We need a ride-nowhere, walk-anywhere floor grinder and polisher for contractors who do stone and concrete floors in halls, shops and garages. It has to be driven by radio, so one person can run it all day from outside the noise and dust. If the transmitter is flat, they should be able to work it from the machine itself. I want 11 kW and a 750 mm working width, with the tools turning at 800 rpm or more at full power and slowing down for polishing. Plan on about 200 a year at a mid-range price: solid and repairable, with nothing fancy that doesn't earn its keep.

On site it gets 380 V three-phase from a 32 A IEC 60309 supply, and a vacuum with a 76 mm hose. It works wet as well as dry, so carry at least 30 litres of water. It should travel at 15 m/min or better, and also move under its own power when unplugged. It has to go through a 900 mm doorway. Parked for the van, keep it within 1.6 m long and 1.6 m high, and under 550 kg without water. Floors aren't flat, so the tools must stay down when the wheels run through a dip. The operator should be able to put more or less weight on the tools by hand.

Diamonds wear out several times a week. Two people must be able to get at the tools with no hoist, neither pushing with more than 500 N, and swap the diamonds without undoing screws. Everything will be covered in slurry, so keep that out of the drive and the electrics. Whatever stops the machine must work from the transmitter and from the machine, and it mustn't start again by itself.

# The design

**What the floor asks of the machine**

Two loads settle most of the design. At work, 11 kW leaves through the tools while the machine creeps forward. At a tool change, two people lift the whole front.

I estimate 320 kg on the tools. Travel drag is then small. The tools rub at about 12 m/s while the machine moves at 0.3 m/s, so little of their friction points backwards. With standing tools the same weight would drag at about 1,600 N (320 × 9.81 × 0.5), so the head must leave the floor for transport.

**One big disc or several**

A single disc of this width, held to a rim speed of 13 m/s, turns at 331 rpm and twists the frame with 11,000 / 34.7 = 317 N m. Four small discs on a turning carrier run at 916 rpm over the floor and twist it with little more than 11,000 / 95.9 = 115 N m. They also cross their own scratches. I take four 292 mm plates on a 468 mm circle. With 280 mm plates the diamonds would cut only 740 mm, 10 mm short of the width asked.

**Turning discs and carrier from one motor**

Toothed belts would carry the torque, but they need tensioners inside the carrier, and every belt change opens the head. Gears in oil cost more castings and weight but can be left alone.

A 28-tooth sun of module 3 on the motor shaft drives four 41-tooth idlers, and each idler drives a 46-tooth spindle gear. On top of each spindle an 18-tooth pinion rolls round a standing 216-tooth ring of module 2, so no second motor is needed for the carrier. An internal ring round the pinions would have a pitch diameter of 504 mm and need shaping. The external one is 432 mm and can be hobbed.

The motor turns 1 + 12 × 46/28 = 20.7 times per carrier turn, so 1,460 rpm gives the carrier 70 rpm. Each sun mesh carries 72 / 4 / 0.042 = 430 N. That is light for 34 mm of face, and the hardened teeth are there for wear and for the jolt when a tool snags.

At 90 % efficiency each disc gets 26 N m. With 785 N on it and the diamonds 128 mm from its centre, that covers a friction coefficient of 0.26. If the tools bite harder, the operator takes weight off, which at 28 kg helps only up to 0.28, or uses the motor's short overload.

Starting is still open. At the 0.5 taken above for standing tools, each disc needs 50 N m (785 × 0.128 × 0.5), and one and a half times the rated torque gives 39. Either the inverter must give more current, or the jack must ease the head while the tools start. I have to settle which before release.

**Keeping slurry out and oil in**

Case and lid are sand cast in A356, which suits 200 a year, and are machined only at joints, seats and holes. They are used as cast, without heat treatment. Nine lip seals close the shafts, and stainless flingers shield the lower four. Ring and pinions run in grease above the lid, behind a steel guard whose V-ring rubs on a stainless wear ring.

Two 6020 bearings carry the carrier's steel neck in a grey-iron hub, which also takes the motor's FF265 flange. The sun has no bearings of its own. Its teeth are cut 0.3 mm thinner than nominal, to absorb what the motor stands off centre.

**Letting the head follow the floor**

With a rigid head, a 5 mm rise under the wheels, 520 mm behind the head's centre, would lift the rear edge of the track by about 4 mm (5 × 751 / 896), and over a dip the wheels would lose their load. So the head hangs on two 25 mm pins in bronze bushes and tilts 5° each way between adjustable stops. Rubber cushions between spindles and plates take up the rest.

Two grey-iron weights of about 18.5 kg swing over by hand. Their centres move about 0.4 m, which shifts 37 × 0.4 / 0.52 = 28 kg on or off the tools.

**Moving it**

Each 280 mm wheel has a 24 V, 500 W motor, a 100:1 worm gearbox and a brake. The motor's 2.4 N m becomes about 110 N m after the worm's losses, or 786 N at the tread. Two wheels give 1,570 N, where rolling 527 kg takes about 155 N (527 × 9.81 × 0.03). Two 6205 bearings in a bolted housing carry each axle, so little of the wheel's load reaches the gearbox.

Two 12 V batteries feed the drives when the machine is unplugged. A hoop of 40 mm square tube then swings down at the front, and its screw jack and jockey wheel lift the head. If the batteries are flat, taking out two screws per wheel lets it roll freely.

**Getting at the tools**

Lifting the head takes about 1,440 N m round the axle, with the tank empty and the weights back. Even folded right back, the handle's grip is only 0.63 m behind the axle, which means pushing down with 2.3 kN. A powered lift would add an actuator for a job done a few times a week.

I use a telescopic lever on the side of the frame. Drawn out, its grip is 1.7 m behind the axle and needs 850 N, or 425 N from each person. With 900 N at its end, the drawn-out 42.4 × 3.2 mm S355 tube sees about 164 MPa where it leaves the outer one (900 × 655 / 3,590). Once the lever's tip is down, both people finish by the handle. The machine passes its balance and rests at 70° on two rubber-buffered pegs.

Each plate then shows three diamond shoes, held by magnets and located by pins. A notch under each takes a screwdriver.

**Frame, skins and small parts**

Two laser-cut 10 mm side plates stand 392 mm apart, joined by a folded pan, a deck and a top plate. Plate work needs no moulds or dies, which suits this volume. The tank is folded stainless steel, and the handlebar is bent stainless tube. Shafts are turned and ground, and the rubber skirt is sheet held by a band clamp that sets its height.

**Power, control and stopping**

Motor, inverter, gearboxes, wheels, jack, radio and switchgear are bought. The inverter loses about 3 %, at least 340 W at full load, so its heat sink stands outside the cabinet in a chimney behind the tank. A fan blows filtered air into the cabinet.

A selector hands control to a joystick, speed knob and run switch on the console. Two stop buttons and the transmitter open one safety relay. It drops both contactors, the brakes' supply and the inverter's torque, and closes only on a reset. Grinding then needs the start button as well.

Set to manual, the selector bridges the receiver's stop contacts, so that a flat transmitter doesn't hold the machine. A plain bridge would leave it deaf to the stop button of a live one. So the bridge runs through two relays on the control board, one in each channel. Only a reset made while the receiver hears no transmitter pulls them in, and a transmitter heard later drops them until the next reset.

**Cables and water**

The motor cable hangs in a loop between frame and head, and the leads to front lamp and console have slack at their hinges. No wire enters the carrier. The mains cord lies over the handlebar, which keeps its pull off the inlet. The tank feeds the rear water valve, and a 20 litre bag feeds the front one.

**Building and servicing it**

Idlers and spindles go into the case, with all spindle keys pointing outward so that the gears are timed. Lid, seals, neck and pinions follow. The shroud with hub and ring is pressed on while the carrier is rocked, then come motor, couplings and plates. The finished head is pinned to the frame. Batteries come out behind the rear panel, after its lamp is unplugged.

**Check against the brief**

- Working width 750 mm: met. The plates sweep 760 mm, and the diamonds, which reach 141.7 mm from each plate's centre, cut 751 mm (468 + 2 × 141.7).
- Power 11 kW on a 32 A supply: met. The motor draws 23 A, the inverter is rated at 25 A and the charger adds about 1 A. Starting under full weight is open, as worked out above.
- Tool speed: met, 916 rpm at full power, and lower by inverter.
- Travel: met, 17.6 m/min, also on batteries.
- Doorway: met, 814 mm over the wear band.
- Parked size: met, 1,435 mm long and 1,410 mm high with handle and hoop folded.
- Mass: to be weighed. The estimate is 472 kg without water; a sum of the pieces comes nearer 516 kg, with 11 kg of oil on top. That makes 527 kg (516 + 11), which leaves 23 kg for the damped leg that the tail needs.
- Water: met, 34 litres in the tank.
- Vacuum: met, 76 mm port.
- Following the floor: met along the path, 5° each way, or 45 mm of rise or dip under the wheels (520 × tan 5°). Sideways only the rubber cushions give, which is to be tested.
- Weight set by hand: met, 28 kg.
- Diamonds without screws: met.
- Getting at the tools with no hoist: missed. Two people can tip the machine, but nothing lets it down slowly once it is past its balance.
- Tipping force: to be tested, 425 N each by estimate, with the tank drained. Bringing the machine back from its tail takes about 760 N m at first, which is to be tested too.
- Radio all day from outside the dust: not shown. The radio's range and the life of the transmitter's cells have to be tested.
- Work without the transmitter: met, from the console.
- Stop and restart: met by the circuit, under radio control and in manual. Set to manual, the machine obeys the console's two stop buttons, and the transmitter's too whenever that is on the air, because the bridge over the receiver's stop contacts has then dropped out. The main motor has no brake, so after a stop the tools run down against the floor. How long they take must be measured, also with the head jacked up.
- Slurry sealing: to be tested.
- Price: not costed. Parts and hours have to be priced before release.

The weak spot is the tail. If the machine is let go past its balance, I estimate 24 kN on each peg and nearly 10 mm of squeeze in the buffers. That needs a drop test. Half a tonne would also come down towards the people at the handle, so the tail must get a damped leg that meets the floor before the balance is passed and lets the machine down slowly. Its stroke and force have to be worked out, and it adds mass.

I haven't drawn the damped leg in the model that follows. It holds up the machine's release.

design.py (build123d, millimetres) builds the pieces and their assembly, and ends with product, the parts list, where each made piece names the folder of its shop programs. Its other words: bodies: what moves as one, the first standing still; joins: how the copies of a body hold; joints: a tree, each at 0 in the pose drawn; stops: copies that meet at the end of a range; couples: gears, screws, belts and cables; rolls: how it runs on the floor; cables: drawn only; order: each copy with the way it comes from, and how far; show: about six seconds of the product at work; along: threaded on before the wire is fixed; yearly: how many are made in a year; spec: the ratings, loads, sizes and flows of such a product; drives: what moves each axis. Part 1 of 6:

FILE: design.py
"""Radio-controlled planetary floor grinder: 11 kW, four discs, 750 mm working width. The front is -y, the head's centre is the origin."""

import math

from build123d import *


# ---- Standard parts
PITCH = {3: 0.5, 4: 0.7, 5: 0.8, 6: 1, 8: 1.25, 10: 1.5, 12: 1.75, 16: 2}
CLEAR = {3: 3.4, 4: 4.5, 5: 5.5, 6: 6.6, 8: 9, 10: 11, 12: 13.5, 16: 17.5}
TAP_DRILL = {3: 2.5, 4: 3.3, 5: 4.2, 6: 5, 8: 6.8, 10: 8.5, 12: 10.2, 16: 14}
CAP_HEAD = {4: (7, 3), 5: (8.5, 4), 6: (10, 5), 8: (13, 6), 10: (16, 8), 12: (18, 10)}  # ISO 4762: head, key
HEXAGON = {5: (8, 3.5, 4.7), 6: (10, 4, 5.2), 8: (13, 5.3, 6.8), 10: (16, 6.4, 8.4), 12: (18, 7.5, 10.8), 16: (24, 10, 14.8)}  # flats, head, nut
BEARING = {6020: (100, 150, 24), 6208: (40, 80, 18), 6206: (30, 62, 16), 6205: (25, 52, 15)}
CIRCLIP = {15: (14.3, 1, 1.1), 20: (19, 1.2, 1.3), 25: (23.9, 1.2, 1.3), 30: (28.6, 1.5, 1.6)}  # DIN 471: groove, ring, slot
KEYWAY = {5: (5, 3, 2.3), 8: (7, 4, 3.3), 10: (8, 5, 3.3), 12: (8, 5, 3.3)}  # DIN 6885, by width: height, depth in shaft, depth in hub
G14, G14_PITCH = 13.16, 1.337  # ISO 228 G1/4
SLIP, RUN, TIGHT, FIRM = 0.03, 0.08, 0.03, 0.012  # taken off a shaft for a keyed or a turning fit; added for a press fit or a k6 bearing seat, and taken off for a g6 one
SNUG = 0.02  # taken off a bore for an N7 bearing seat
LOOSE, END_PLAY, SHIM_T = 0.3, 0.3, 1  # added to a laser-cut hole; left along a pin; the shim that sets it in a welded or cast stack
LEAD_IN = 1  # chamfer at the mouth of a seat
EDGE_BREAK, MITRE_ROUND = 0.3, 0.2  # on the cut edges that a hand meets: square ones, and mitred ones
DOWEL_SLOT = 2  # how much longer than wide the slot for a second dowel is

# ---- Gearing
GEAR_MODULE, SUN_TEETH, IDLER_TEETH, SPINDLE_TEETH = 3, 28, 41, 46
RING_MODULE, PINION_TEETH, RING_TEETH = 2, 18, 216  # the pinions roll round the outside of the standing ring
PRESSURE_ANGLE, BACKLASH, SUN_BACKLASH = 20, 0.12, 0.3  # the sun has no bearing in the carrier: its teeth take up what the motor stands off centre
TOOTH_LEAD_IN = 2  # on the ends at which ring and pinions meet
DISCS = 4
IDLER_R = GEAR_MODULE * (SUN_TEETH + IDLER_TEETH) / 2
SPINDLE_R = IDLER_R + GEAR_MODULE * (IDLER_TEETH + SPINDLE_TEETH) / 2
SPINDLE_RATIO = RING_TEETH / PINION_TEETH  # turns on the carrier for one turn of the carrier
MOTOR_RATIO = 1 + SPINDLE_RATIO * SPINDLE_TEETH / SUN_TEETH
MOTOR_RPM, MOTOR_NM = 1460, 72

# ---- Heights in the head, from the floor up
SEGMENT_H, PLATE_Z, CUSHION_Z, SPIDER_Z, FLINGER_Z, SHOULDER_Z = 10, 16, 28, 48, 68, 70
BOSS_Z, LOW_BEARING_Z, CAP_Z, SUN_REST_Z, FLOOR_Z, FLOOR_T = 73, 86, 100, 128, 112, 10
IDLER_SEAT_Z, IDLER_Z, SUN_Z, GEAR_Z, TOP_BEARING_Z, LID_SEAT_Z, SPLIT_Z, LID_Z = 131, 135, 136, 138, 174, 178, 190, 204
PINION_Z, RING_Z, NECK_BEARING_Z, COVER_Z = 211, 212, (221, 253), 237
SHROUD_Z, HUB_Z, MOTOR_Z = 243, 254, 291

# ---- Tool plates and their couplings
PLATE_D, PLATE_T, PLATE_EYE, PLATE_WINDOW = 292, CUSHION_Z - PLATE_Z, 20, 30
PRY_R, PRY_D, PRY_DEEP = 142, 16, 4  # a notch in the rim under each shoe, for a screwdriver
PLATE_SLOT_R, PLATE_SLOT = 105, (42, 13)  # between the shoes
MAGNET_R, MAGNET_D, MAGNET_T, SHOE_PIN_D, SHOE_PIN_L = 100, 36, 5, 8, 5
SHOE_PINS = [(28, 0), (-14, 22), (-14, -22)]  # about the magnet
CUSHION_D, CUSHION_T, CUSHION_EYE, CUSHION_CIRCLE, CUSHION_BOLT = 150, SPIDER_Z - CUSHION_Z, 50, 110, 10
SPIDER_T, SPIDER_HUB, SPIDER_ARM, SPIDER_BORE = FLINGER_Z - SPIDER_Z, 60, 32, 30
FLINGER_D, FLINGER_T = 84, SHOULDER_Z - FLINGER_Z

# ---- Shafts and gears: half sections as (diameter, height, chamfer)
GEAR_W, GEAR_BORE, GEAR_HUB, PINION_W, PINION_BORE, IDLER_W, SUN_W, SOCKET_D = 30, 42, 54, 18, 15, 36, 34, 38
LOW_SEAL, TOP_SEAL, SUN_SEAL = (38, 62, 7), (35, 52, 7), (60, 80, 8)
SPINDLE_Z, AXLE_Z, SOCKET_Z, SUN_TOP, NECK_Z, NECK_FLANGE_Z, NECK_TOP = 48.5, 118, MOTOR_Z - 80, 272, 192, 218, NECK_BEARING_Z[1] + 24
SPINDLE_TAP = 26  # M12, for the spider's bolt
SOCKET_BORE, SOCKET_RELIEF = SOCKET_D + 0.04, 8  # F7, so that the motor lifts off; where the keyway runs out
SUN_BOLT, MOTOR_TAP = 12, 28  # DIN 332 DS M12, in the end of the motor's shaft


def groove(shaft, z, d=None):
    """The four corners of a DIN 471 groove that begins at z."""
    root, _, slot = CIRCLIP[shaft]
    return [(d or shaft, z), (root, z), (root, z + slot), (d or shaft, z + slot)]


def lowered(base, corners):
    """A half section given in heights above the floor, measured from its own base."""
    return [(d, z - base, *rest) for d, z, *rest in corners]


SPINDLE = lowered(SPINDLE_Z, [
    (0, SPINDLE_Z), (SPIDER_BORE - SLIP, SPINDLE_Z, 1), (SPIDER_BORE - SLIP, SHOULDER_Z), (LOW_SEAL[0], SHOULDER_Z, 1), (LOW_SEAL[0], LOW_BEARING_Z - 3), (40 + FIRM, LOW_BEARING_Z - 1),
    (40 + FIRM, LOW_BEARING_Z + 18), (50, LOW_BEARING_Z + 18, 0.5),
    (50, GEAR_Z, 0.5), (GEAR_BORE - SLIP, GEAR_Z), (GEAR_BORE - SLIP, TOP_BEARING_Z - 0.5, 0.3), (40 + FIRM, TOP_BEARING_Z - 0.5), (40 + FIRM, NECK_Z + 1, 1), (35, NECK_Z + 1), (35, PINION_Z, 1),
    (PINION_BORE - SLIP, PINION_Z), *groove(15, PINION_Z + PINION_W, PINION_BORE - SLIP), (PINION_BORE - SLIP, PINION_Z + PINION_W + 4, 0.5), (0, PINION_Z + PINION_W + 4)])
SPINDLE_KEYS = [(8, 18, SPIDER_BORE, SPIDER_Z + 11), (12, 28, GEAR_BORE, GEAR_Z + 17), (5, 14, PINION_BORE, PINION_Z + 9.5)]  # width, length, seat, height
SPINDLE_GEAR = [(GEAR_BORE, 0, 1), (GEAR_MODULE * (SPINDLE_TEETH + 2), 0), (GEAR_MODULE * (SPINDLE_TEETH + 2), GEAR_W), (GEAR_HUB, GEAR_W), (GEAR_HUB, TOP_BEARING_Z - GEAR_Z, 0.5), (GEAR_BORE, TOP_BEARING_Z - GEAR_Z, 0.5)]
PINION = [(PINION_BORE, 0, 0.5), (RING_MODULE * (PINION_TEETH + 2), 0), (RING_MODULE * (PINION_TEETH + 2), PINION_W, TOOTH_LEAD_IN), (PINION_BORE, PINION_W, 0.5)]
IDLER_SEAT = BEARING[6206][1] - SNUG
IDLER = [(IDLER_SEAT, 0, 1), (GEAR_MODULE * (IDLER_TEETH + 2), 0), (GEAR_MODULE * (IDLER_TEETH + 2), IDLER_W), (IDLER_SEAT, IDLER_W, 1), (IDLER_SEAT, IDLER_W - 16), (56, IDLER_W - 16), (56, 16), (IDLER_SEAT, 16)]
AXLE_END = 20
IDLER_AXLE = lowered(AXLE_Z, [
    (0, AXLE_Z), (AXLE_END + TIGHT, AXLE_Z, 1), (AXLE_END + TIGHT, IDLER_SEAT_Z), (37, IDLER_SEAT_Z, 0.5), (37, IDLER_Z, 0.5), (30 - FIRM, IDLER_Z), *groove(30, IDLER_Z + IDLER_W, 30 - FIRM),
    (30 - FIRM, LID_SEAT_Z - 2, 1), (AXLE_END - SLIP, LID_SEAT_Z - 2), (AXLE_END - SLIP, NECK_Z, 1), (0, NECK_Z)])
SUN_SHAFT = lowered(SUN_Z, [
    (CLEAR[SUN_BOLT], SUN_Z), (GEAR_MODULE * (SUN_TEETH + 2), SUN_Z, 1), (GEAR_MODULE * (SUN_TEETH + 2), SUN_Z + SUN_W), (SUN_SEAL[0], SUN_Z + SUN_W), (SUN_SEAL[0], PINION_Z), (58, PINION_Z + 4), (58, SUN_TOP, 1),
    (SOCKET_BORE, SUN_TOP, 1), (SOCKET_BORE, SOCKET_Z + SOCKET_RELIEF), (46, SOCKET_Z + SOCKET_RELIEF), (46, SOCKET_Z), (CLEAR[SUN_BOLT], SOCKET_Z)])  # socket for an IEC 132 shaft, 38 x 80 with a 10 key
NECK_CIRCLE, NECK_SCREWS, NECK_SCREW_Z, NECK_SPIGOT = 128, 8, 209, 95 - SLIP
NECK_BORE, SUN_SEAL_Z = 70, LID_Z - 2
NECK = lowered(NECK_Z, [
    (SUN_SEAL[1], NECK_Z, 1), (NECK_SPIGOT, NECK_Z, 1), (NECK_SPIGOT, LID_Z), (150, LID_Z, 0.5), (150, NECK_FLANGE_Z, 0.5), (111, NECK_FLANGE_Z), (111, NECK_BEARING_Z[0], 0.5), (100 + FIRM, NECK_BEARING_Z[0]),
    (100 + FIRM, NECK_TOP, 1), (NECK_BORE, NECK_TOP, 0.5), (NECK_BORE, SUN_SEAL_Z), (SUN_SEAL[1], SUN_SEAL_Z)])
SPACER_L = NECK_BEARING_Z[1] - NECK_BEARING_Z[0] - 24  # between the 6020s' inner rings, so that no press force passes their balls
NECK_SPACER = [(100.2, 0, 0.5), (111, 0, 0.5), (111, SPACER_L, 0.5), (100.2, SPACER_L, 0.5)]
NECK_RING, NECK_RING_CIRCLE, NECK_TAP = (112, 70, 4), 90, 12  # outside, bore, thickness
CAP_D, CAP_T, CAP_CIRCLE, CAP_LEAD_IN, CAP_GROOVE = 116, 8, 98, 1.5, (75.2, 3, 7)  # groove for an O-ring 75 x 3: root, from, to
CENTRE_CAP = [(0, -CAP_T), (CAP_D, -CAP_T, 1.5), (CAP_D, 0, 0.5), (80 - RUN, 0), (80 - RUN, CAP_GROOVE[1]), CAP_GROOVE[:2], CAP_GROOVE[::2], (80 - RUN, CAP_GROOVE[2]),
              (80 - RUN, 10, 1), (68, 10), (68, 4), (0, 4)]

# ---- Gear case and lid
CASE_D, CASE_WALL, DRAFT, CAST_ROUND = 648, 11, 2, 4
SPINDLE_BOSS, IDLER_BOSS, CENTRE_BOSS, NECK_BOSS, SCREW_BOSS, PLUG_BOSS = 106, 42, 120, 150, 30, 38
CASE_CIRCLE, CASE_SCREWS, CASE_TAP, CASE_DOWEL, DOWEL_ANGLE = 620, 12, 20, 8, 30
DRAIN_R, LEVEL_R, PLUG_Z, VENT_R, LID_RECESS, LID_CEILING = 250, 145, 108, 100, 592, 3
SEAL_STOP, RELIEF_D, RELIEF_Z = 6, 68, 194  # how much narrower than a seal its shoulder is; room over the upper 6208s' inner rings
WEAR_RING = (644, 530, 1.5)  # outside, bore, thickness

# ---- Ring gear, hub, shroud
RING_BORE, RING_T, RING_CIRCLE, RING_SCREWS, RING_SINK, RING_DOWEL, RING_DOWEL_ANGLE = 370, COVER_Z - RING_Z, 394, 12, 10.5, 5, 105
RING_D, RING_TURN = RING_MODULE * (RING_TEETH + 2), 180 / RING_TEETH  # a gap faces each pinion when the spindles' keys point outward
RING_DOWEL_SEAT, GREASE_AT = 18.5, (60, 220)  # the nipple stands over the pinions' path
GUARD_D, GUARD_T, GUARD_GAP = 550, 3, 2  # it fences ring and pinions in, and carries a V-ring that runs on the wear ring
GUARD_Z = LID_Z + WEAR_RING[2] + GUARD_GAP
HUB_D = 290  # 10 under the motor's flange, for the lathe's swing
HUB_PILOT, HUB_CIRCLE, HUB_SCREWS, HUB_TAP = 180, 216, 6, 20
HUB_SEAT = BEARING[6020][1] - SNUG
FLANGE_D, FLANGE_T, FLANGE_CIRCLE, SPIGOT_D = 300, 14, 265, 230  # IEC 60072 flange FF265
HUB = lowered(HUB_Z, [
    (HUB_SEAT, NECK_BEARING_Z[0], 1), (HUB_PILOT - RUN, NECK_BEARING_Z[0], 1), (HUB_PILOT - RUN, HUB_Z), (HUB_D, HUB_Z, 1), (HUB_D, MOTOR_Z, 1), (SPIGOT_D, MOTOR_Z, 1), (SPIGOT_D, MOTOR_Z - 5),
    (HUB_SEAT, MOTOR_Z - 5, 1), (HUB_SEAT, NECK_BEARING_Z[1]), (138, NECK_BEARING_Z[1]), (138, NECK_BEARING_Z[0] + 24), (HUB_SEAT, NECK_BEARING_Z[0] + 24)])
SHROUD_D, SHROUD_T, SHROUD_LOW, COVER_T = 800, 2, 60, SHROUD_Z - COVER_Z
SKIRT_T, SKIRT_Z, SKIRT_TOP, SKIRT_STRETCH = 4, 1, 205, 0.2
STRAP_Z, STRAP_W, STRAP_T, STRAP_BITE, STRAP_TURN = 190, 12, 0.7, 0.5, 135  # the band clamp that sets the skirt's height
FLAP_ARC, FLAP_TURN, FLAP_Z, BAND_Z, BAND_H, BAND_T = 28, -106, 88, 22, 26, 3
HEAD_PLATE = [(90, -205, 12), (272, -25, 12), (272, 120, 12), (90, 205, 12), (-90, 205, 12), (-272, 120, 12), (-272, -25, 12), (-90, -205, 12)]
HEAD_PLATE_T, HEAD_PLATE_SCREWS, FRONT_SCREW_Y = 12, (110, 120), 165
HEAD_PLATE_TOP = SHROUD_Z + HEAD_PLATE_T
PORT_AT, PORT_D, PORT_WALL, PORT_L = (-340, 100), 76, 2, 100  # an elbow that looks to the rear, outside the frame, for a 76 mm vacuum hose
WATER_FRONT, WATER_REAR = (0, -309), (-120, 310)
PIVOT_Z, PIVOT_D, LUG_X, LUG_T, LUG_W, BUSH = 420, 25, 174, 20, 80, (32, 39, 3.5, 20)  # bush: outside, flange, flange's thickness, length
LUG_FACING = (44, 2)  # the bush's seat, faced after welding: diameter, depth
STOP_Y, STOP_Z, HEAD_TILT = 70, 343.5, 5

# ---- Main motor and lamps
MOTOR_L, MOTOR_D, MOTOR_FINS, COWL_D, COWL_TOP, COWL_Z, COWL_CONE = 492, 258, 36, 272, 216, 359, 445
FOOT_PADS = [(way * angle - 90, z) for way in (-1, 1) for angle in (32, 54) for z in (140, 245)]  # bosses for bolt-on feet: angle, height
TERMINAL_W, TERMINAL_Y, TERMINAL_Z, TERMINAL_H = 150, 238, 172, 112
LAMP_W, LAMP_H, LAMP_DEEP, LAMP_LUG, LAMP_TILT = 165, 92, 45, 60, 20
STIRRUP_T, STIRRUP_H, STIRRUP_REACH, STIRRUP_HOLES, STIRRUP_Z = 3, 44, 46, 26, 202
LAMP_PIVOT = (0, -22, -64)  # behind its glass
BEZEL_SCREWS = 8

# ---- Frame: y back, z up
SIDE_X, SIDE_T, ARM_LOW, DECK_Z, DECK_T, TOP_Z, TOP_T = 196, 10, 361, 490, 6, 956, 10
PAN_Z, PAN_T, WALL_Y, REAR_Y, POST_Y, DECK_Y = 60, 4, 442, 650, 505, (315, 720)
HOOP_AT, HOOP_LEAN, HOOP_SWING, HOOP_LOCK = (-147, 445), 7, 97, 45
WEIGHT_AT, WEIGHT_H, PEG_D, PEG_L, PEG_Y = (285, 445), 88, 30, 78, (0, 500)
BUFFER_D, BUFFER_L, BUFFER_STRETCH = 60, 50, 1  # a falling weight squeezes its 15 mm wall by about half
PEG_Z, PEG_LOBE = WEIGHT_AT[1] - (WEIGHT_H + BUFFER_D) / 2, (50, 341)  # the lobe under the front peg: half width, lower edge
WHEEL_Y, WHEEL_D, WHEEL_W, WHEEL_X = 520, 280, 80, 255
HEEL = (610, 108)  # y and z at which the rear corner is cut off, so that only the tyres touch while it tips
SIDE_PLATE = [(-182, 380, 15), (-120, 380, 30), (-100, ARM_LOW, 30), (-PEG_LOBE[0], ARM_LOW, 5), (20 - PEG_LOBE[0], PEG_LOBE[1], 20), (PEG_LOBE[0] - 20, PEG_LOBE[1], 20), (PEG_LOBE[0], ARM_LOW, 5),
              (335, ARM_LOW, 40), (400, 296, 40), (400, PAN_Z, 30), (HEEL[0], PAN_Z, 5), (REAR_Y, HEEL[1], 5), (REAR_Y, DECK_Z + DECK_T, 0), (715, TOP_Z, 8),
              (POST_Y, TOP_Z, 5), (POST_Y, DECK_Z, 0), (-150, DECK_Z, 30), (-186, 462, 25)]
SIDE_WINDOW = [(555, 570, 25), (610, 570, 25), (655, 890, 25), (555, 890, 25)]
PANEL_T, PANEL_SCREWS, PANEL_TAP, REAR_LAMP_Z = 2, (135, 275, 410), 12, 460
PAN_END, PANEL_LOW = HEEL[0] - 4, HEEL[1] + 4
# For new tools it is tipped back 70 degrees on its tyres, 16 to 22 past its balance, onto the rubber buffers of its tail
TAIL_AT, TAIL_LAP, TAIL_T, TAIL_R, TAIL_PEG_L = (754, 461), 40, 20, 20, 57
TAIL_H, TAIL_PEG_X = 2 * (DECK_Z - TAIL_AT[1]), SIDE_X - TAIL_T
TOP_SLOT, TOP_SLOTS, TOP_SLOT_PITCH, TOP_HOLE, TOOLING_D = (60, 11), 8, 20, 44, 8
DECK_WINDOW, DECK_NOTCH = (-180, 135, 574, 655), 60  # for the glands and over the battery's posts; for the fingers at the rear lamp's plug
WALL_HOLES, GROMMET_D, GROMMET_BORE = [(150, 440), (-150, 440)], 30, 20
STOP_D, HOOP_STOP_L = 16, 26
PIVOT_PIN = [(0, -6), (36, -6, 1), (36, 0), (PIVOT_D - RUN, 0), *groove(25, SIDE_X + SIDE_T - LUG_X + SHIM_T + END_PLAY, PIVOT_D - RUN), (PIVOT_D - RUN, 40, 1), (0, 40)]

# ---- Wheel drives
GEARBOX_W, WORM_OFFSET, WORM_RATIO, GEARBOX_CIRCLE, GEARBOX_TOP, PILOT_D = 103, 63, 100, 95, 95, 80  # worm gearbox size 063
GEARBOX_SPIGOT, HOLLOW_L = 3, 112  # its 80 h8 spigots stand out of both faces; its hollow shaft
WHEEL_MOTOR_L, WHEEL_MOTOR_D, BRAKE_L, BRAKE_CIRCLE = 140, 90, 42, 72
WHEEL_MOTOR_SPIGOT, WHEEL_MOTOR_CIRCLE = 95, 115  # IEC 60072 flange FF115, cut square
WHEEL_RPM, WHEEL_NM = 20, 110
AXLE_D, AXLE_IN, BEARING_X, COLLAR_X, DISC_X, DISC_T, DISC_D, DISC_L, WHEEL_BORE, LOCK_R = 25, 92, 204, 244, 248, 14, 114, 45, 40, 45
HOUSING_X, HOUSING_FLANGE, HOUSING_SEAT = BEARING_X - 3, 8, BEARING[6205][1]  # 6205, H7
BEARING_HOUSING = lowered(SIDE_X + SIDE_T, [
    (HOUSING_SEAT, HOUSING_X, 0.5), (PILOT_D - RUN, HOUSING_X, 0.5), (PILOT_D - RUN, SIDE_X + SIDE_T), (114, SIDE_X + SIDE_T, 0.5), (114, SIDE_X + SIDE_T + HOUSING_FLANGE, 0.5), (68, SIDE_X + SIDE_T + HOUSING_FLANGE),
    (68, COLLAR_X, 1), (HOUSING_SEAT, COLLAR_X, 0.5), (HOUSING_SEAT, COLLAR_X - 15), (46, COLLAR_X - 15), (46, BEARING_X + 15), (HOUSING_SEAT, BEARING_X + 15)])
WHEEL_AXLE = lowered(AXLE_IN, [
    (0, AXLE_IN), (AXLE_D - SLIP, AXLE_IN, 1), *groove(25, BEARING_X - 1.3, AXLE_D - SLIP)[:3], (AXLE_D + FIRM, BEARING_X), (AXLE_D + FIRM, COLLAR_X), (33, COLLAR_X, 0.5), (33, DISC_X, 0.5),
    (AXLE_D - SLIP, DISC_X), (AXLE_D - SLIP, DISC_X + DISC_L - 0.5, 0.5), (0, DISC_X + DISC_L - 0.5)])  # short, so that the end bolt clamps the disc to the collar
AXLE_KEYS = [(8, 50, AXLE_D, SIDE_X - GEARBOX_W / 2), (8, 40, AXLE_D, DISC_X + DISC_L / 2)]
AXLE_TAP, AXLE_WASHER = 24, (52, 5)  # M10
# Two screws clamp the wheel's web to the disc's flange; with them out it runs loose on the sleeve, and the machine can be pushed
DRIVE_DISC = [(AXLE_D, 0, 0.5), (DISC_D, 0, 1), (DISC_D, DISC_T, 1), (WHEEL_BORE - RUN, DISC_T), (WHEEL_BORE - RUN, DISC_L, 1), (AXLE_D, DISC_L, 0.5)]
WEB_X, WEB_T = DISC_X + DISC_T, 10
BATTERY, BATTERY_Y, ROD_X, BAR_W, BAR_T = (130, 195, 160), 548, 70, 30, 4
ROD_SLEEVE = (5.8, 10, 140)  # soft hose that centres the case and covers the rod: bore, outside, length
BATTERY_FLOORS, SHELF_T, SHELF_W, SHELF_H, SHELF_END = (100, 294), 3, 166, 24, REAR_Y - 8
POSTS, POST_D, POST_H, FUSE_W, FUSE_H = [(45, 75), (-45, 75)], 16, 14, 22, 30  # plus, then minus
BATTERY_PAD = (110, 30, 6)  # squeezed by the panel

# ---- Swinging weights
WEIGHT_X, WEIGHT_W, WEIGHT_L, WEIGHT_NOSE, WEIGHT_BORE = 237, 70, 440, 16, 30
WEIGHT_POCKET, KNOB_Y, EYE_Y, EYE_SEAT, WEIGHT_TAP = (-190, 250, 44, 22), -412, -400, 41, 20  # pocket: middle, length, height, depth
KNOB_RECESS = (40, 3)  # diameter, depth
KNOB_Z = WEIGHT_W - KNOB_RECESS[1]
WEIGHT_PIN = lowered(SIDE_X, [
    (0, SIDE_X + 2), (WEIGHT_BORE - LOOSE, SIDE_X + 2, 1), (WEIGHT_BORE - LOOSE, SIDE_X + SIDE_T), (44, SIDE_X + SIDE_T, 1), (44, WEIGHT_X - END_PLAY, 0.5), (WEIGHT_BORE - RUN, WEIGHT_X - END_PLAY),
    *groove(30, WEIGHT_X + WEIGHT_W + SHIM_T + END_PLAY, WEIGHT_BORE - RUN), (WEIGHT_BORE - RUN, WEIGHT_X + WEIGHT_W + 7, 1), (0, WEIGHT_X + WEIGHT_W + 7)])

# ---- Transport hoop, about its hinge: y back, z along the legs
TUBE, TUBE_WALL, HOOP_TOP, HOOP_X = 40, 3, 550, SIDE_X + SIDE_T / 2
CHEEK_T, CHEEK_GAP, CHEEK_TAIL, CHEEK_TOP, LEG_CAP_T, HINGE_D, LOCK_D, GUSSET = 14, 11.5, 64, 55, 6, 16, 12, 48
LOCK_HOLE = LOCK_D + 2 * LOOSE  # in the frame, so that a pin still enters at a stop
SLEEVE, SLEEVE_WALL, SLEEVE_Y, STAND_T, STAND_W, JACK_Z, CLAMP_Y = 60, 5, (-60, 130), 8, 170, 625, 105
JACK_D, JACK_FRONT, JACK_REAR, JACK_STROKE, JACK_LEAD, TRAIL, FORK_Y, FORK_W = 48, -228, 150, 200, 4, 170, -306, 76
JACK_NUT = 50 - JACK_REAR  # where the ram's nut ends
JOCKEY_D, JOCKEY_W, CRANK_PIN_Z = 235, 60, -JACK_REAR - 7.5
SLEEVE_Z = JACK_Z - JACK_D / 2 - SLEEVE_WALL
CLAMP_SCREW, CLAMP_BEND, CLAMP_THREAD = [(0, 0, 0), (0, 0, 62), (118, 0, 62)], 18, 30

# ---- Handle, about its hinge: y back, z along the console
HANDLE_AT, HANDLE_LEAN, HANDLE_SWING, HANDLE_LOCK, HANDLE_AXLE_D, HANDLE_STOP = (680, 1010), 30, 130, 72, 20, 25
HANDLE_SETS = (0, 30, 60, 110, HANDLE_SWING)  # the last two are for work: the bar stands 1080 and 940 high, and the controls look up
CONSOLE_W, CONSOLE_R, CONSOLE_L, CONSOLE_T, SKIN_T, SKIN_Z, SECTOR_T, SECTOR_X = 190, 45, 410, 6, 2, 45, 10, 96
HANDLE_LOW = math.radians(HANDLE_SWING - HANDLE_LEAN)
TOP_Y = HANDLE_AT[0] + (CONSOLE_R - (HANDLE_AT[1] - TOP_Z) * math.sin(HANDLE_LOW)) / math.cos(HANDLE_LOW)  # the top plate's rear edge ends the swing
RAIL_Z, RAIL_H, RAIL_T, SKIN_SCREWS = (75, 398), 20, 10, (-66, -22, 22, 66)
PANEL_HOLE, SIGNAL_AT, SWITCH_AT, STOP_BUTTON_AT = 22.5, [(-26, 260), (38, 260)], [(-26, 304), (38, 304)], (0, 165)  # 22 mm panel devices
CONTROLS = {"Joystick": (52, 120), "Speed knob": (52, 165), "Run switch": (52, 210), "Reset button": (0, 210), "Start button": (-52, 210)}  # for working it from the handle
BACK_STOP_AT = (-20, 352)  # a second stop button, which looks up and back while the handle is folded
BAR_D, BAR_WALL, BAR_BEND = 25, 3, 45
BAR_HALF = [(30, 0, 0), (220, 0, 0), (286, -80, -133), (298, -205, -89)]
HANDLEBAR = BAR_HALF + [(-x, y, z) for x, y, z in reversed(BAR_HALF)]
AXLE_GRIP = 2 * (SECTOR_X + SECTOR_T) + SHIM_T + END_PLAY
HANDLE_AXLE = [(0, -6), (HANDLE_AXLE_D, -6, 1), *groove(20, -1.3), *groove(20, AXLE_GRIP), (HANDLE_AXLE_D, AXLE_GRIP + 6, 1), (0, AXLE_GRIP + 6)]
BAG_X, BAG_TOP, BAG_EYE, HOOK_WIRE, HOOK_R = 128, 1220, 38, 6, 21
BAG_NECKS = [(4, 442, 48, 46), (8, 14, 26, 30)]  # filler and outlet: x, height, diameter, stand-out
BAG_PATCH = (130, 330, 500, 1.5)  # welded on round the filler: width, lower and upper edge, thickness
BAG_SLOT, BAG_ROD = (96, 32), (8, 200)  # the carrying slot, and the rod in the hem above it, which shows there
BAG = [(0, 236, 8), (8, 286, 24), (25, 326, 48), (60, 344, 72), (150, 346, 84), (300, 352, 84), (430, 362, 72), (490, 360, 44), (530, 346, 18), (556, 318, 10), (572, 268, 8)]  # height, width, thickness; without its creases

# ---- Tipping lever, about its hinge: z along it. Swung up, drawn out and pinned, it lifts the head under 850 N at its end, with the tank empty, the weights back and the handle at 60
LEVER_AT, LEVER_STOWED, LEVER_SLOT, LEVER_LOCK = (810, 1020), -90, (20, 70), 90  # its pin bears on the slot's lower end; once its tip is down, the floor folds it along the slot
LEVER_SWING = LEVER_SLOT[1] - LEVER_STOWED
LEVER_PAD, LEVER_PAD_AT, EAR_T, EAR_R = (25, 50, 120), (580, 923), 10, 112  # the pad sets it out beyond door and rear panel
LEVER_TUBE, LEVER_WALL, LEVER_NECK, LEVER_CAP, LEVER_CAP_T, LEVER_MOUTH = 50, 3, 118, 58, 10, 900
LEVER_X, LEVER_ROOT = -SIDE_X - SIDE_T - LEVER_PAD[0] - EAR_T / 2, LEVER_NECK + LEVER_CAP_T
REACH_D, REACH_WALL, REACH_Z, REACH_L, REACH_OUT, REACH_PIN_Z, FERRULE = 42.4, 3.2, 135, 800, 620, 860, (50, 25, 8)  # ferrule: diameter, depth, sole

# ---- Cable pole
POLE_AT, POLE_LEAN, SOCKET_TUBE, POLE_D, POLE_BEND = (560, 380), 18, (22, 2.5, 490), 12, 15
POLE = [(0, 0, 300), (0, 0, 662), (2 * POLE_BEND + 1, 0, 662), (2 * POLE_BEND + 1, 0, 590)]
SOCKET_SEAT = (17.4, 24)  # reamed, for the collar
POLE_COLLAR = [(POLE_D + 0.2, -20, 0.5), (SOCKET_SEAT[0] - RUN, -20, 0.5), (SOCKET_SEAT[0] - RUN, 0), (SOCKET_TUBE[0], 0), (SOCKET_TUBE[0], 50, 1), (POLE_D + 0.2, 50, 0.5)]

# ---- Tank and cabinet
TANK_W, TANK_DEEP, TANK_H, TANK_Y, TANK_T, TANK_ROUND = 430, 180, 460, 320, 1.5, 6
TANK_STUDS, FILLER_AT, FILLER, OUTLET_AT = [(x, y) for x in (-170, 170) for y in (25, 155)], (-110, 90), (70, 2, 30), (-120, 50)
OUTLET = [(G14, -16, 0.5), (22, -16, 1), (22, 0), (17.9, 0), (17.9, TANK_T), (G14, TANK_T)]  # G1/4 socket
CABINET_W, CABINET_DEEP, CABINET_H, CABINET_Y, CABINET_T, CABINET_LIP, MOUNT_H = 370, 233, 408, 512, 1.5, 22, 20
CABINET_Z = DECK_Z + DECK_T + MOUNT_H
STEP_X, STEP_Y = 12, 70  # its front is set back on one side, which leaves a chimney behind the tank for the inverter's heat sink
STEP_FACE, MOUNTS = STEP_Y + CABINET_T, [(-140, 45), (-140, 180), (160, 95), (140, 180)]
GLAND_Y, MOTOR_GLAND, CONSOLE_GLAND = 102, 114, (-22, 133)
LARGE_GLANDS = {"Right motor": (-145, GLAND_Y), "Minus": (-113, GLAND_Y), "Plus": (-81, GLAND_Y), "Left motor": (79, GLAND_Y)}  # M20
SMALL_GLANDS = {"Right brake": (-129, 75), "Front lamp": (-97, 75), "Left brake": (97, 129)}  # M12; no gland stands over the batteries
LAMP_SOCKET, SOCKET_TAIL, LAMP_PLUG_L = (-90, 185), 11, 50  # in the floor, behind the rear panel: the lamp is unplugged there before the panel comes off
DOOR_SCREWS, GASKET_T, DOOR_LAP, DOOR_SPACER = [(-173, CABINET_H / 2 + z) for z in (-185, 0, 185)], 6, 14, (5.3, 10, 4)  # the spacers limit the gasket's squeeze
DOOR_T, DOOR_FLANGE = 2, 18  # the flanges keep its top and bottom straight, and the upper one sheds water
BARREL_D, BARREL_L, BARREL_PIN, BARREL_LIFT, BARREL_DOG, DOOR_SWING = 16, 80, 9, 29, 6, 110  # the door's two weld-on hinges
BARRELS = [((CABINET_W + BARREL_D) / 2, CABINET_H / 2 + z) for z in (-140, 140)]
INLET_AT, ISOLATOR_AT, FAN_AT, VENT_AT = (-45, 335), (100, 202), (88, 75), (88, 320)  # x and z on the door
AERIAL_AT, AERIAL_L, AERIAL_STUD = (-142, 110), 120, (12, 1)  # x and y over the roof: it stands clear of all steel on the top plate, its ground plane; thread and pitch
COAX_AT, COAX_D, COAX_HOLE = (-107, AERIAL_AT[1]), 3, 10  # its lead enters the roof to one side, so that the cabinet can move on its mounts; the hole passes an SMA plug
INLET_PITCH, INLET_OUT, INLET_DROP = (80, 60), 50, 54  # the inlet looks down, so that its connector lies along the door and clears the floor when the machine is tipped
KNOB_PITCH, KNOB_SHAFT, KNOB_LUG = (48, 48), (6, 21), (18, 3)  # the cross lug on the handle's shaft passes the isolator's slot only when it is off
ISOLATOR_W, ISOLATOR_DEEP, ISOLATOR_Y, BRACKET_T, BRACKET_H, BRACKET_FOOT = 58, 56, 170, 2, 50, 36
DOOR_TIES, BRACKET_TIE, TIE_H = [(20, 392), (80, 392)], (160, 217), 13  # they hold the inlet's leads on both sides of the hinges
FAN_W, FAN_DEEP, FAN_FLANGE, FAN_BORE, FAN_PITCH, FILTER_T = 120, 38, 5, 115.6, 105, 6  # it blows in, so dust enters by its filter only
CHASSIS_X, CHASSIS_Z, CHASSIS_T, CHASSIS_Y, CHASSIS_STUDS = (-160, 6), (13, 402), 5, 7.5, [(x, z) for x in (-148, -16) for z in (24, 390)]
CHASSIS_UNITS = {  # x, z, width, height, depth
    "Charger": (-60, 275, 45, 220, 115), "Right driver": (-141, 230, 32, 130, 110), "Left driver": (-104, 230, 32, 130, 110), "Receiver": (-120, 352, 66, 50, 50),
    "Safety relay": (-22, 300, 23, 70, 75), "Battery contactor": (-136, 85, 42, 70, 60), "Shunt": (-22, 190, 24, 60, 30), "Earth bar": (-2, 290, 10, 94, 10)}
STEP_UNITS = {"Breaker": (152, 87, 54, 70, 72), "Contactor": (60, 87, 56, 70, 75)}  # on studs, under the inverter
INVERTER_AT, INVERTER, INVERTER_FLANGE, HEAT_SINK, INVERTER_STUDS = (98, 268), (140, 220, 92), (160, 260, 2), (130, 210, 62), (110, 242)
GEAR_UNITS = {**CHASSIS_UNITS, **STEP_UNITS, "Inverter": (*INVERTER_AT, *INVERTER)}
UNIT_EAR = 7  # from a unit's end to its screw
EARTH_WAYS = [18 * k for k in range(-2, 3)]  # one conductor in each
BOARD_AT, BOARD_W, BOARD_H, BOARD_T, BOARD_HOLES, STANDOFF_L = (-54, 85), 110, 90, 1.6, (100, 80), 10
PLUG_PITCH, PLUG_ROW, PLUG_COLUMN = 18, 33, 47
BOARD_PLUGS = {  # from the board's middle
    **{name: (PLUG_PITCH * (2 - k), PLUG_ROW) for k, name in enumerate(("Right driver", "Left driver", "Receiver", "Inverter", "Fan"))},
    **{name: (PLUG_PITCH * (2 - k), -PLUG_ROW) for k, name in enumerate(("Relay supply", "Right brake", "Front lamp", "Rear lamp", "Left brake"))},
    "Supply": (PLUG_COLUMN, 0), "Console": (-PLUG_COLUMN, 13), "Safety relay": (-PLUG_COLUMN, -11), "Contactor": (-PLUG_COLUMN, -25)}
SHELL_EARTH, DOOR_EARTH, LUG_L = (175, 280), (146, 150), 24  # y and z on the shell's side, x and z on the door
FLOOR_EARTH, FRAME_EARTH = (-169, 120), (545, 450)  # a strap bridges the rubber mounts: x and y under the floor, y and z on a side plate
TRANSMITTER, TRANSMITTER_AT = (190, 110, 70), (100, 90)  # it lies on the tank when it isn't worn
CONNECTOR_L, PLUG_AT = 150, (-420, 700)

X, Y, Z = Vector(1, 0, 0), Vector(0, 1, 0), Vector(0, 0, 1)
LOW, HIGH = (Align.CENTER, Align.CENTER, Align.MIN), (Align.CENTER, Align.CENTER, Align.MAX)


# ==== Sketch and feature helpers
def polar(r, angle):
    return r * math.cos(math.radians(angle)), r * math.sin(math.radians(angle))


def circle_of(d, count, start=0):
    return [polar(d / 2, start + 360 * k / count) for k in range(count)]


def corners_of(x, y):
    return [(-x, -y), (x, -y), (x, y), (-x, y)]


def turned_by(point, angle, about=(0, 0)):
    c, s = polar(1, angle)
    return about[0] + point[0] * c - point[1] * s, about[1] + point[0] * s + point[1] * c


def broken(corners):
    """A half section's corners as (diameter, z), with its chamfers cut."""
    points = []
    for k, (d, z, *cut) in enumerate(corners):
        for d2, z2, *_ in (corners[k - 1], corners[(k + 1) % len(corners)]) if cut else ():
            share = cut[0] / math.hypot((d2 - d) / 2, z2 - z)
            points.append((d + (d2 - d) * share, z + (z2 - z) * share))
        points += [] if cut else [(d, z)]
    return points


def half_section(corners):
    with BuildSketch(Plane.XZ) as section:
        Polygon(*[(d / 2, z) for d, z in broken(corners)], align=None)
    return section.sketch


def rounding(before, corner, after, radius):
    """Start, middle and end of the arc that rounds a corner."""
    u, v = (before - corner).normalized(), (after - corner).normalized()
    half = math.acos(max(-1, min(1, u.dot(v)))) / 2
    return corner + u * (radius / math.tan(half)), corner + (u + v).normalized() * (radius / math.sin(half) - radius), corner + v * (radius / math.tan(half))


def bent_line(points, radii, close=False):
    """Straights and arcs through the points."""
    points = [Vector(p) for p in points]
    runs = [rounding(points[k - 1], p, points[(k + 1) % len(points)], r) if r else (p,) for k, (p, r) in enumerate(zip(points, radii))]
    with BuildLine() as line:
        for k, run in enumerate(runs):
            if len(run) == 3:
                ThreePointArc(*run)
            if (close or k + 1 < len(runs)) and (run[-1] - runs[(k + 1) % len(runs)][0]).length > 1e-6:
                Line(run[-1], runs[(k + 1) % len(runs)][0])
    return line.wire()


def outline(corners, plane=Plane.XY):
    """A face from corners (x, y) or (x, y, radius)."""
    if sum(a[0] * b[1] - b[0] * a[1] for a, b in zip(corners, corners[1:] + corners[:1])) < 0:
        corners = corners[::-1]
    return plane * Face(bent_line([c[:2] for c in corners], [c[2] if len(c) > 2 else 0 for c in corners], close=True))


def folded(points, t, r, plane=Plane.XY):
    """The section of a folded sheet: it lies to the left of the points, with the inside radius r."""
    points, near, far = [Vector(p) for p in points], [], []
    ways = [(b - a).normalized() for a, b in zip(points, points[1:])]
    for p, u, v in zip(points, ways[:1] + ways, ways + ways[-1:]):
        turn, q = u.cross(v).Z, p + Z.cross(u + v) * (t / (1 + u.dot(v)))
        radii = (0, 0) if abs(turn) < 1e-6 else (r + t, r) if turn > 0 else (r, r + t)
        near.append((p.X, p.Y, radii[0]))
        far.append((q.X, q.Y, radii[1]))
    return outline(near + far[::-1], plane)


def tooth_angle(module, teeth, r, backlash):
    """Half the angle that an involute tooth spans at the radius r."""
    involute = lambda a: math.tan(a) - a
    base = module * teeth / 2 * math.cos(math.radians(PRESSURE_ANGLE))
    return math.degrees((math.pi * module / 2 - backlash) / (module * teeth) + involute(math.radians(PRESSURE_ANGLE)) - involute(math.acos(min(1, base / r))))


def gear_gaps(module, teeth, z, backlash=BACKLASH):
    """What the hob takes from a blank; a tooth stands on +x."""
    tip, root = module * (teeth / 2 + 1), module * (teeth / 2 - 1.25)
    start = max(root, module * teeth / 2 * math.cos(math.radians(PRESSURE_ANGLE)))
    flank = lambda r, side: polar(r, side * (180 / teeth - tooth_angle(module, teeth, r, backlash)))
    with BuildSketch() as gap:
        with BuildLine():
            for side in (-1, 1):
                ThreePointArc(flank(start, side), flank(start + 0.45 * (tip - start), side), flank(tip + 0.2, side))
            Polyline(*[flank(r, side) for r, side in dict.fromkeys([(start, -1), (root, -1), (root, 1), (start, 1)])])
            Polyline(flank(tip + 0.2, -1), (tip + 2, 0), flank(tip + 0.2, 1))
        make_face()
    return [Pos(0, 0, z) * Rot(0, 0, 360 * (k + 0.5) / teeth) * gap.face() for k in range(teeth)]


def at(x, y, z, up=Z, along=None):
    """A place whose z points along up, and whose x along along."""
    up = Vector(up)
    return Location(Plane((x, y, z), x_dir=along or (X if abs(up.X) < 0.9 else Y), z_dir=up))


def rods(places, d, z0, z1, mode=Mode.ADD):
    with Locations(*[(x, y, min(z0, z1)) for x, y in places]):
        Cylinder(d / 2, abs(z1 - z0), align=LOW, mode=mode)


def holes(places, d, z0, z1):
    rods(places, d, z0, z1, Mode.SUBTRACT)


def dowel_holes(places, d, angle, t):
    """The first dowel places the piece; the second stands in a slot and only clocks it."""
    holes(places[:1], d, 0, t)
    with BuildSketch() as slot:
        with Locations(places[1]):
            SlotOverall(d + DOWEL_SLOT, d + SLIP, rotation=angle)
    extrude(slot.sketch, amount=t, mode=Mode.SUBTRACT)


def block(x0, x1, y0, y1, z0, z1, mode=Mode.ADD):
    with Locations(((x0 + x1) / 2, (y0 + y1) / 2, (z0 + z1) / 2)):
        Box(abs(x1 - x0), abs(y1 - y0), abs(z1 - z0), mode=mode)


def bores(places, d, depth):
    """Holes that go in against the z of each place."""
    with Locations(*places):
        Cylinder(d / 2, depth, align=HIGH, mode=Mode.SUBTRACT)


def lead_ins(points, z, d, up=Z, width=LEAD_IN):
    """Chamfers the mouths of bores that open toward up."""
    with Locations(*[at(x, y, z, up) for x, y in points]):
        Cone(d / 2 - 1, d / 2 + width, width + 1, align=HIGH, mode=Mode.SUBTRACT)


def tapped(places, m, depth):
    """Blind threads, drilled three pitches deeper."""
    bores(places, m, depth)
    bores(places, TAP_DRILL[m], depth + 3 * PITCH[m])


def bosses(places, d, z0, z1, mode=Mode.ADD):
    """Cast bosses that are d across at z0 and narrow toward z1."""
    with Locations(*[at(x, y, z0, Z if z1 > z0 else -Z) for x, y in places]):
        Cone(d / 2, d / 2 - abs(z1 - z0) * math.tan(math.radians(DRAFT)), abs(z1 - z0), align=LOW, mode=mode)


def cored(places, d, z0, z1):
    bosses(places, d, z0, z1, Mode.SUBTRACT)


def break_edges(sheet, t, edge):
    """Chamfers the outline of a folded sheet on both faces; with edge 0 it stays as it leaves the brake."""
    across = lambda e: abs(e.length - t) < 0.01
    if edge:
        chamfer([e for face in sheet.faces() if any(map(across, face.edges())) for e in face.edges() if not across(e)], edge)


def key_place(width, seat, z):
    """Where a key lies on the +x side of a shaft."""
    return at(seat / 2 - KEYWAY[width][1], 0, z, X, Z)


def key_seats(keys, base):
    for width, length, seat, z in keys:
        with BuildSketch(Plane(key_place(width, seat, z - base))) as seat_face:
            SlotOverall(length, width)
        extrude(seat_face.sketch, amount=KEYWAY[width][0], mode=Mode.SUBTRACT)


def hub_keyway(width, bore, z0, z1):
    block(0, bore / 2 + KEYWAY[width][2], -width / 2, width / 2, z0, z1, Mode.SUBTRACT)


def hexagon(flats, z):
    with BuildSketch(Plane.XY.offset(z)) as face:
        RegularPolygon(flats / 2, 6, major_radius=False)
    return face.sketch


# ==== Hole patterns that several pieces share
SPINDLES, IDLERS, CENTRE = circle_of(2 * SPINDLE_R, DISCS), circle_of(2 * IDLER_R, DISCS), [(0, 0)]
CASE_HOLES, CASE_DOWELS, PLUGS = circle_of(CASE_CIRCLE, CASE_SCREWS, 180 / CASE_SCREWS), circle_of(CASE_CIRCLE, 2, DOWEL_ANGLE), [polar(DRAIN_R, 45), polar(LEVEL_R, 225)]
JACKING_HOLES = circle_of(CASE_CIRCLE, 2, DOWEL_ANGLE + 90)  # two of its own screws lift the lid off its sealant
NECK_HOLES, CAP_HOLES, VENT = circle_of(NECK_CIRCLE, NECK_SCREWS, 180 / NECK_SCREWS), circle_of(CAP_CIRCLE, 3, 90), [polar(VENT_R, 135)]
RING_HOLES, RING_DOWELS, NECK_RING_HOLES = circle_of(RING_CIRCLE, RING_SCREWS), circle_of(RING_CIRCLE, 2, RING_DOWEL_ANGLE), circle_of(NECK_RING_CIRCLE, 6)
RING_BORES, RING_SEATS = ([turned_by(p, -RING_TURN) for p in places] for places in (RING_HOLES, RING_DOWELS))  # the same, on the ring
HUB_HOLES, FLANGE_HOLES, PLATE_HOLES, STOP_HOLES = circle_of(HUB_CIRCLE, HUB_SCREWS), circle_of(FLANGE_CIRCLE, 4, 45), corners_of(*HEAD_PLATE_SCREWS) + circle_of(2 * FRONT_SCREW_Y, 2, 90), corners_of(HOOP_X, STOP_Y)
SPIDER_HOLES, TOOL_HOLES, SHOE_ANGLES = circle_of(CUSHION_CIRCLE, 3), circle_of(CUSHION_CIRCLE, 3, 60), (60, 180, 300)
MAGNETS, PRY_NOTCHES = ([polar(r, a) for a in SHOE_ANGLES] for r in (MAGNET_R, PRY_R))
SHOE_HOLES = [turned_by((MAGNET_R + x, y), a) for a in SHOE_ANGLES for x, y in SHOE_PINS]
GEARBOX_HOLES, WHEEL_MOTOR_HOLES, WHEEL_LOCKS = circle_of(GEARBOX_CIRCLE, 4, 45), circle_of(WHEEL_MOTOR_CIRCLE, 4, 45), circle_of(2 * LOCK_R, 2, 90)
HOOP_LOCKS = [turned_by((0, -HOOP_LOCK), a - HOOP_LEAN, HOOP_AT) for a in (0, HOOP_SWING)]
HOOP_STOP_AT = turned_by(((TUBE + STOP_D) / 2 / math.cos(math.radians(HOOP_SWING / 2)), 0), HOOP_SWING / 2 - HOOP_LEAN, HOOP_AT)  # one peg ends both ways
PEGS, ROD_HOLES = [(y, PEG_Z) for y in PEG_Y], [(x, BATTERY_Y - WALL_Y - PAN_T) for x in (-ROD_X, ROD_X)]
TOP_GLAND, TOP_AERIAL = ((x, CABINET_Y + y) for x, y in (CONSOLE_GLAND, AERIAL_AT))
TOP_TOOLING = [(way * (SECTOR_X + SECTOR_T / 2), HANDLE_AT[0]) for way in (-1, 1)]
PANEL_HOLES, DECK_MOUNTS = [(x, z) for x in (-HOOP_X, HOOP_X) for z in PANEL_SCREWS], [(x, CABINET_Y + y) for x, y in MOUNTS]
HANDLE_LOCKS = [turned_by((0, HANDLE_LOCK), HANDLE_LEAN - angle) for angle in HANDLE_SETS]
HANDLE_STOP_AT = turned_by((-CONSOLE_R - STOP_D / 2, HANDLE_STOP), HANDLE_LEAN)
REACH_HOLES = [at(REACH_D / 2, 0, REACH_PIN_Z - REACH_Z - out, X) for out in (0, REACH_OUT)]
FAN_HOLES, VENT_HOLES, INLET_HOLES, ISOLATOR_HOLES = (
    [(place[0] + x, place[1] + z) for x, z in corners_of(wide / 2, high / 2)] for place, wide, high in ((FAN_AT, FAN_PITCH, FAN_PITCH), (VENT_AT, FAN_PITCH, FAN_PITCH), (INLET_AT, *INLET_PITCH), (ISOLATOR_AT, *KNOB_PITCH)))

ISOLATOR_EARS = [(way * (ISOLATOR_W / 2 + UNIT_EAR), 0) for way in (-1, 1)]
ISOLATOR_STUDS = [at(ISOLATOR_AT[0] + x, ISOLATOR_Y - BRACKET_T, ISOLATOR_AT[1], Y) for x, _ in ISOLATOR_EARS]
BRACKET_STUDS = [at(CABINET_W / 2, ISOLATOR_Y + BRACKET_FOOT - 14, ISOLATOR_AT[1] + way * (BRACKET_H / 2 - 11), -X) for way in (-1, 1)]
PANEL_DEVICES = [*SIGNAL_AT, *SWITCH_AT, STOP_BUTTON_AT, *CONTROLS.values()]
BAG_HEM = at(-BAG_ROD[1] / 2, 0, BAG[-1][0] - BAG_EYE + BAG_ROD[0] / 2, X)
UNIT_HOLES, STEP_HOLES = ([(x, z + way * (h / 2 + UNIT_EAR)) for x, z, w, h, d in units.values() for way in (-1, 1)] for units in (CHASSIS_UNITS, STEP_UNITS))
INVERTER_HOLES = corners_of(INVERTER_STUDS[0] / 2, INVERTER_STUDS[1] / 2)
STEP_STUDS = STEP_HOLES + [(INVERTER_AT[0] + x, INVERTER_AT[1] + z) for x, z in INVERTER_HOLES]
BOARD_POSTS = [(BOARD_AT[0] + x, BOARD_AT[1] + z) for x, z in corners_of(BOARD_HOLES[0] / 2, BOARD_HOLES[1] / 2)]


# ==== The carrier
def make_gear_case(stock=0):
    """The origin lies on the joint face. With stock it is the raw casting, whose large seats are cored."""
    floor, lean = FLOOR_Z - SPLIT_Z, math.tan(math.radians(DRAFT))
    with BuildPart(mode=Mode.PRIVATE) as room:
        with Locations(at(0, 0, stock, -Z)):
            Cone(CASE_D / 2 - CASE_WALL + stock * lean, CASE_D / 2 - CASE_WALL + (floor + FLOOR_T) * lean, stock - floor - FLOOR_T, align=LOW)
        with Locations(*[(x, y, floor + FLOOR_T) for x, y in CASE_HOLES + CASE_DOWELS + JACKING_HOLES]):
            Cone(SCREW_BOSS / 2 - floor * lean / 2, SCREW_BOSS / 2 + floor * lean / 2, -floor, align=LOW, mode=Mode.SUBTRACT)
    with BuildPart() as case:
        revolve(outline([(0, floor), (CASE_D / 2 + floor * lean, floor, 2 * CAST_ROUND), (CASE_D / 2 + stock * lean, stock), (0, stock)], Plane.XZ), Axis.Z)
        add(room.part, mode=Mode.SUBTRACT)
        bosses(SPINDLES, SPINDLE_BOSS, floor, BOSS_Z - SPLIT_Z - stock)
        bosses(CENTRE, CENTRE_BOSS, floor, CAP_Z - SPLIT_Z - stock)
        bosses(PLUGS, PLUG_BOSS, floor, PLUG_Z - SPLIT_Z - stock)
        bosses(CENTRE, CENTRE_BOSS - 16, floor + FLOOR_T, SUN_REST_Z - SPLIT_Z + stock)  # the sun rests on it until the motor's bolt draws it up
        bosses(IDLERS, IDLER_BOSS, floor + FLOOR_T, IDLER_SEAT_Z - SPLIT_Z + stock)
        roots = [e for e in case.edges().filter_by(GeomType.CIRCLE) if 18 < e.radius < 70 and e.is_closed and min(abs(e.center().Z - z) for z in (floor, floor + FLOOR_T)) < 0.01]
        fillet(roots, CAST_ROUND - 1)
        if stock:
            cored(SPINDLES, 80 - 2 * stock, floor + FLOOR_T, LOW_BEARING_Z - SPLIT_Z + stock)
            cored(SPINDLES, LOW_SEAL[1] - SEAL_STOP - 2 * stock, LOW_BEARING_Z - SPLIT_Z + stock, BOSS_Z - SPLIT_Z - stock)
            cored(CENTRE, 80 - 2 * stock, SUN_REST_Z - SPLIT_Z + stock, CAP_Z - SPLIT_Z - stock)
        else:
            holes(SPINDLES, 80, LOW_BEARING_Z - SPLIT_Z, floor + FLOOR_T)  # 6208, H7
            holes(SPINDLES, LOW_SEAL[1] - SEAL_STOP, BOSS_Z - SPLIT_Z, floor)
            holes(SPINDLES, LOW_SEAL[1], BOSS_Z - SPLIT_Z, BOSS_Z + LEAD_IN + LOW_SEAL[2] - SPLIT_Z)
            holes(CENTRE, 80, CAP_Z - SPLIT_Z, 0)
            holes(IDLERS, AXLE_END, AXLE_Z - 1 - SPLIT_Z, 0)
            lead_ins(SPINDLES, floor + FLOOR_T, 80)
            lead_ins(SPINDLES, BOSS_Z - SPLIT_Z, LOW_SEAL[1], -Z)
            lead_ins(CENTRE, CAP_Z - SPLIT_Z, 80, -Z, CAP_LEAD_IN)  # for the O-ring
            lead_ins(IDLERS, IDLER_SEAT_Z - SPLIT_Z, AXLE_END)
            holes(PLUGS, 16, PLUG_Z - SPLIT_Z, floor + FLOOR_T)  # M16 x 1.5
            holes(CASE_DOWELS, CASE_DOWEL, -12, 0)
            holes(CASE_DOWELS, CASE_DOWEL - 0.3, -12.5, 0)
            tapped([at(x, y, 0) for x, y in CASE_HOLES], 8, CASE_TAP)
            tapped([at(x, y, CAP_Z - SPLIT_Z, -Z) for x, y in CAP_HOLES], 6, 14)
    return case.part


def make_case_lid(stock=0):
    """The origin lies on the joint face. With stock it is the raw casting, whose large seats are cored."""
    top, low = LID_Z - SPLIT_Z, TOP_BEARING_Z - SPLIT_Z
    with BuildPart() as lid:
        bosses(CENTRE, CASE_D + 2 * stock * math.tan(math.radians(DRAFT)), top + stock, -stock)
        with Locations((0, 0, -stock)):
            Cone(LID_RECESS / 2 + stock / 3, LID_RECESS / 2 - LID_CEILING / 3, LID_CEILING + stock, align=LOW, mode=Mode.SUBTRACT)
        bosses(SPINDLES, SPINDLE_BOSS, LID_CEILING, low - stock)
        bosses(CENTRE, NECK_BOSS, LID_CEILING, low - stock)
        bosses(IDLERS, IDLER_BOSS, LID_CEILING, LID_SEAT_Z - SPLIT_Z - stock)
        fillet([e for e in lid.edges().filter_by_position(Axis.Z, LID_CEILING - 0.01, LID_CEILING + 0.01) if e.radius < NECK_BOSS], CAST_ROUND - 1)
        if stock:
            cored(SPINDLES, 80 - 2 * stock, low - stock, NECK_Z - SPLIT_Z - stock)
            cored(SPINDLES, TOP_SEAL[1] - SEAL_STOP - 2 * stock, NECK_Z - SPLIT_Z - stock, top + stock)
            cored(CENTRE, 95 - 2 * stock, low - stock, top + stock)
        else:
            holes(SPINDLES, 80, low, NECK_Z + END_PLAY - SPLIT_Z)  # 6208, H7, with end play
            holes(SPINDLES, RELIEF_D, low, RELIEF_Z - SPLIT_Z)
            holes(SPINDLES, TOP_SEAL[1] - SEAL_STOP, low, top)
            holes(SPINDLES, TOP_SEAL[1], top - TOP_SEAL[2], top)
            holes(CENTRE, 95, low, top)  # the neck's spigot
            holes(IDLERS, AXLE_END, low, NECK_Z + 2 - SPLIT_Z)
            lead_ins(SPINDLES, low, 80, -Z)
            lead_ins(IDLERS, LID_SEAT_Z - SPLIT_Z, AXLE_END, -Z)
            lead_ins(SPINDLES, top, TOP_SEAL[1])
            lead_ins(CENTRE, top, 95)
            holes(NECK_HOLES + JACKING_HOLES, 8, low, top)  # M8
            holes(VENT, 16, 0, top)  # M16 x 1.5
            holes(CASE_HOLES, CLEAR[8], 0, top)
            dowel_holes(CASE_DOWELS, CASE_DOWEL, DOWEL_ANGLE, top)
    return lid.part


def make_spindle():
    with BuildPart() as spindle:
        revolve(half_section(SPINDLE), Axis.Z)
        key_seats(SPINDLE_KEYS, SPINDLE_Z)
        tapped([at(0, 0, 0, -Z)], 12, SPINDLE_TAP)
    return spindle.part


def make_spindle_gear():
    with BuildPart() as gear:
        revolve(half_section(SPINDLE_GEAR), Axis.Z)
        extrude(gear_gaps(GEAR_MODULE, SPINDLE_TEETH, 0), amount=GEAR_W, dir=Z, mode=Mode.SUBTRACT)
        hub_keyway(12, GEAR_BORE, 0, TOP_BEARING_Z - GEAR_Z)
    return gear.part


def make_pinion():
    with BuildPart() as pinion:
        revolve(half_section(PINION), Axis.Z)
        extrude(gear_gaps(RING_MODULE, PINION_TEETH, 0), amount=PINION_W, dir=Z, mode=Mode.SUBTRACT)
        hub_keyway(5, PINION_BORE, 0, PINION_W)
    return pinion.part


def make_idler_gear():
    with BuildPart() as idler:
        revolve(half_section(IDLER), Axis.Z)
        extrude(gear_gaps(GEAR_MODULE, IDLER_TEETH, 0), amount=IDLER_W, dir=Z, mode=Mode.SUBTRACT)
    return idler.part


def make_idler_axle():
    with BuildPart() as axle:
        revolve(half_section(IDLER_AXLE), Axis.Z)
    return axle.part


def make_sun_shaft():
    with BuildPart() as shaft:
        revolve(half_section(SUN_SHAFT), Axis.Z)
        extrude(gear_gaps(GEAR_MODULE, SUN_TEETH, 0, SUN_BACKLASH), amount=SUN_W, dir=Z, mode=Mode.SUBTRACT)
        hub_keyway(10, SOCKET_D, SOCKET_Z + SOCKET_RELIEF / 2 - SUN_Z, SUN_TOP - SUN_Z)
    return shaft.part


def make_carrier_neck():
    with BuildPart() as neck:
        revolve(half_section(NECK), Axis.Z)
        holes(NECK_HOLES, CLEAR[8], LID_Z - NECK_Z, NECK_FLANGE_Z - NECK_Z)
        holes(NECK_HOLES, 14, NECK_SCREW_Z - NECK_Z, NECK_FLANGE_Z - NECK_Z)
        tapped([at(x, y, NECK_TOP - NECK_Z) for x, y in NECK_RING_HOLES], 5, NECK_TAP)
    return neck.part


def make_neck_spacer():
    with BuildPart() as spacer:
        revolve(half_section(NECK_SPACER), Axis.Z)
    return spacer.part
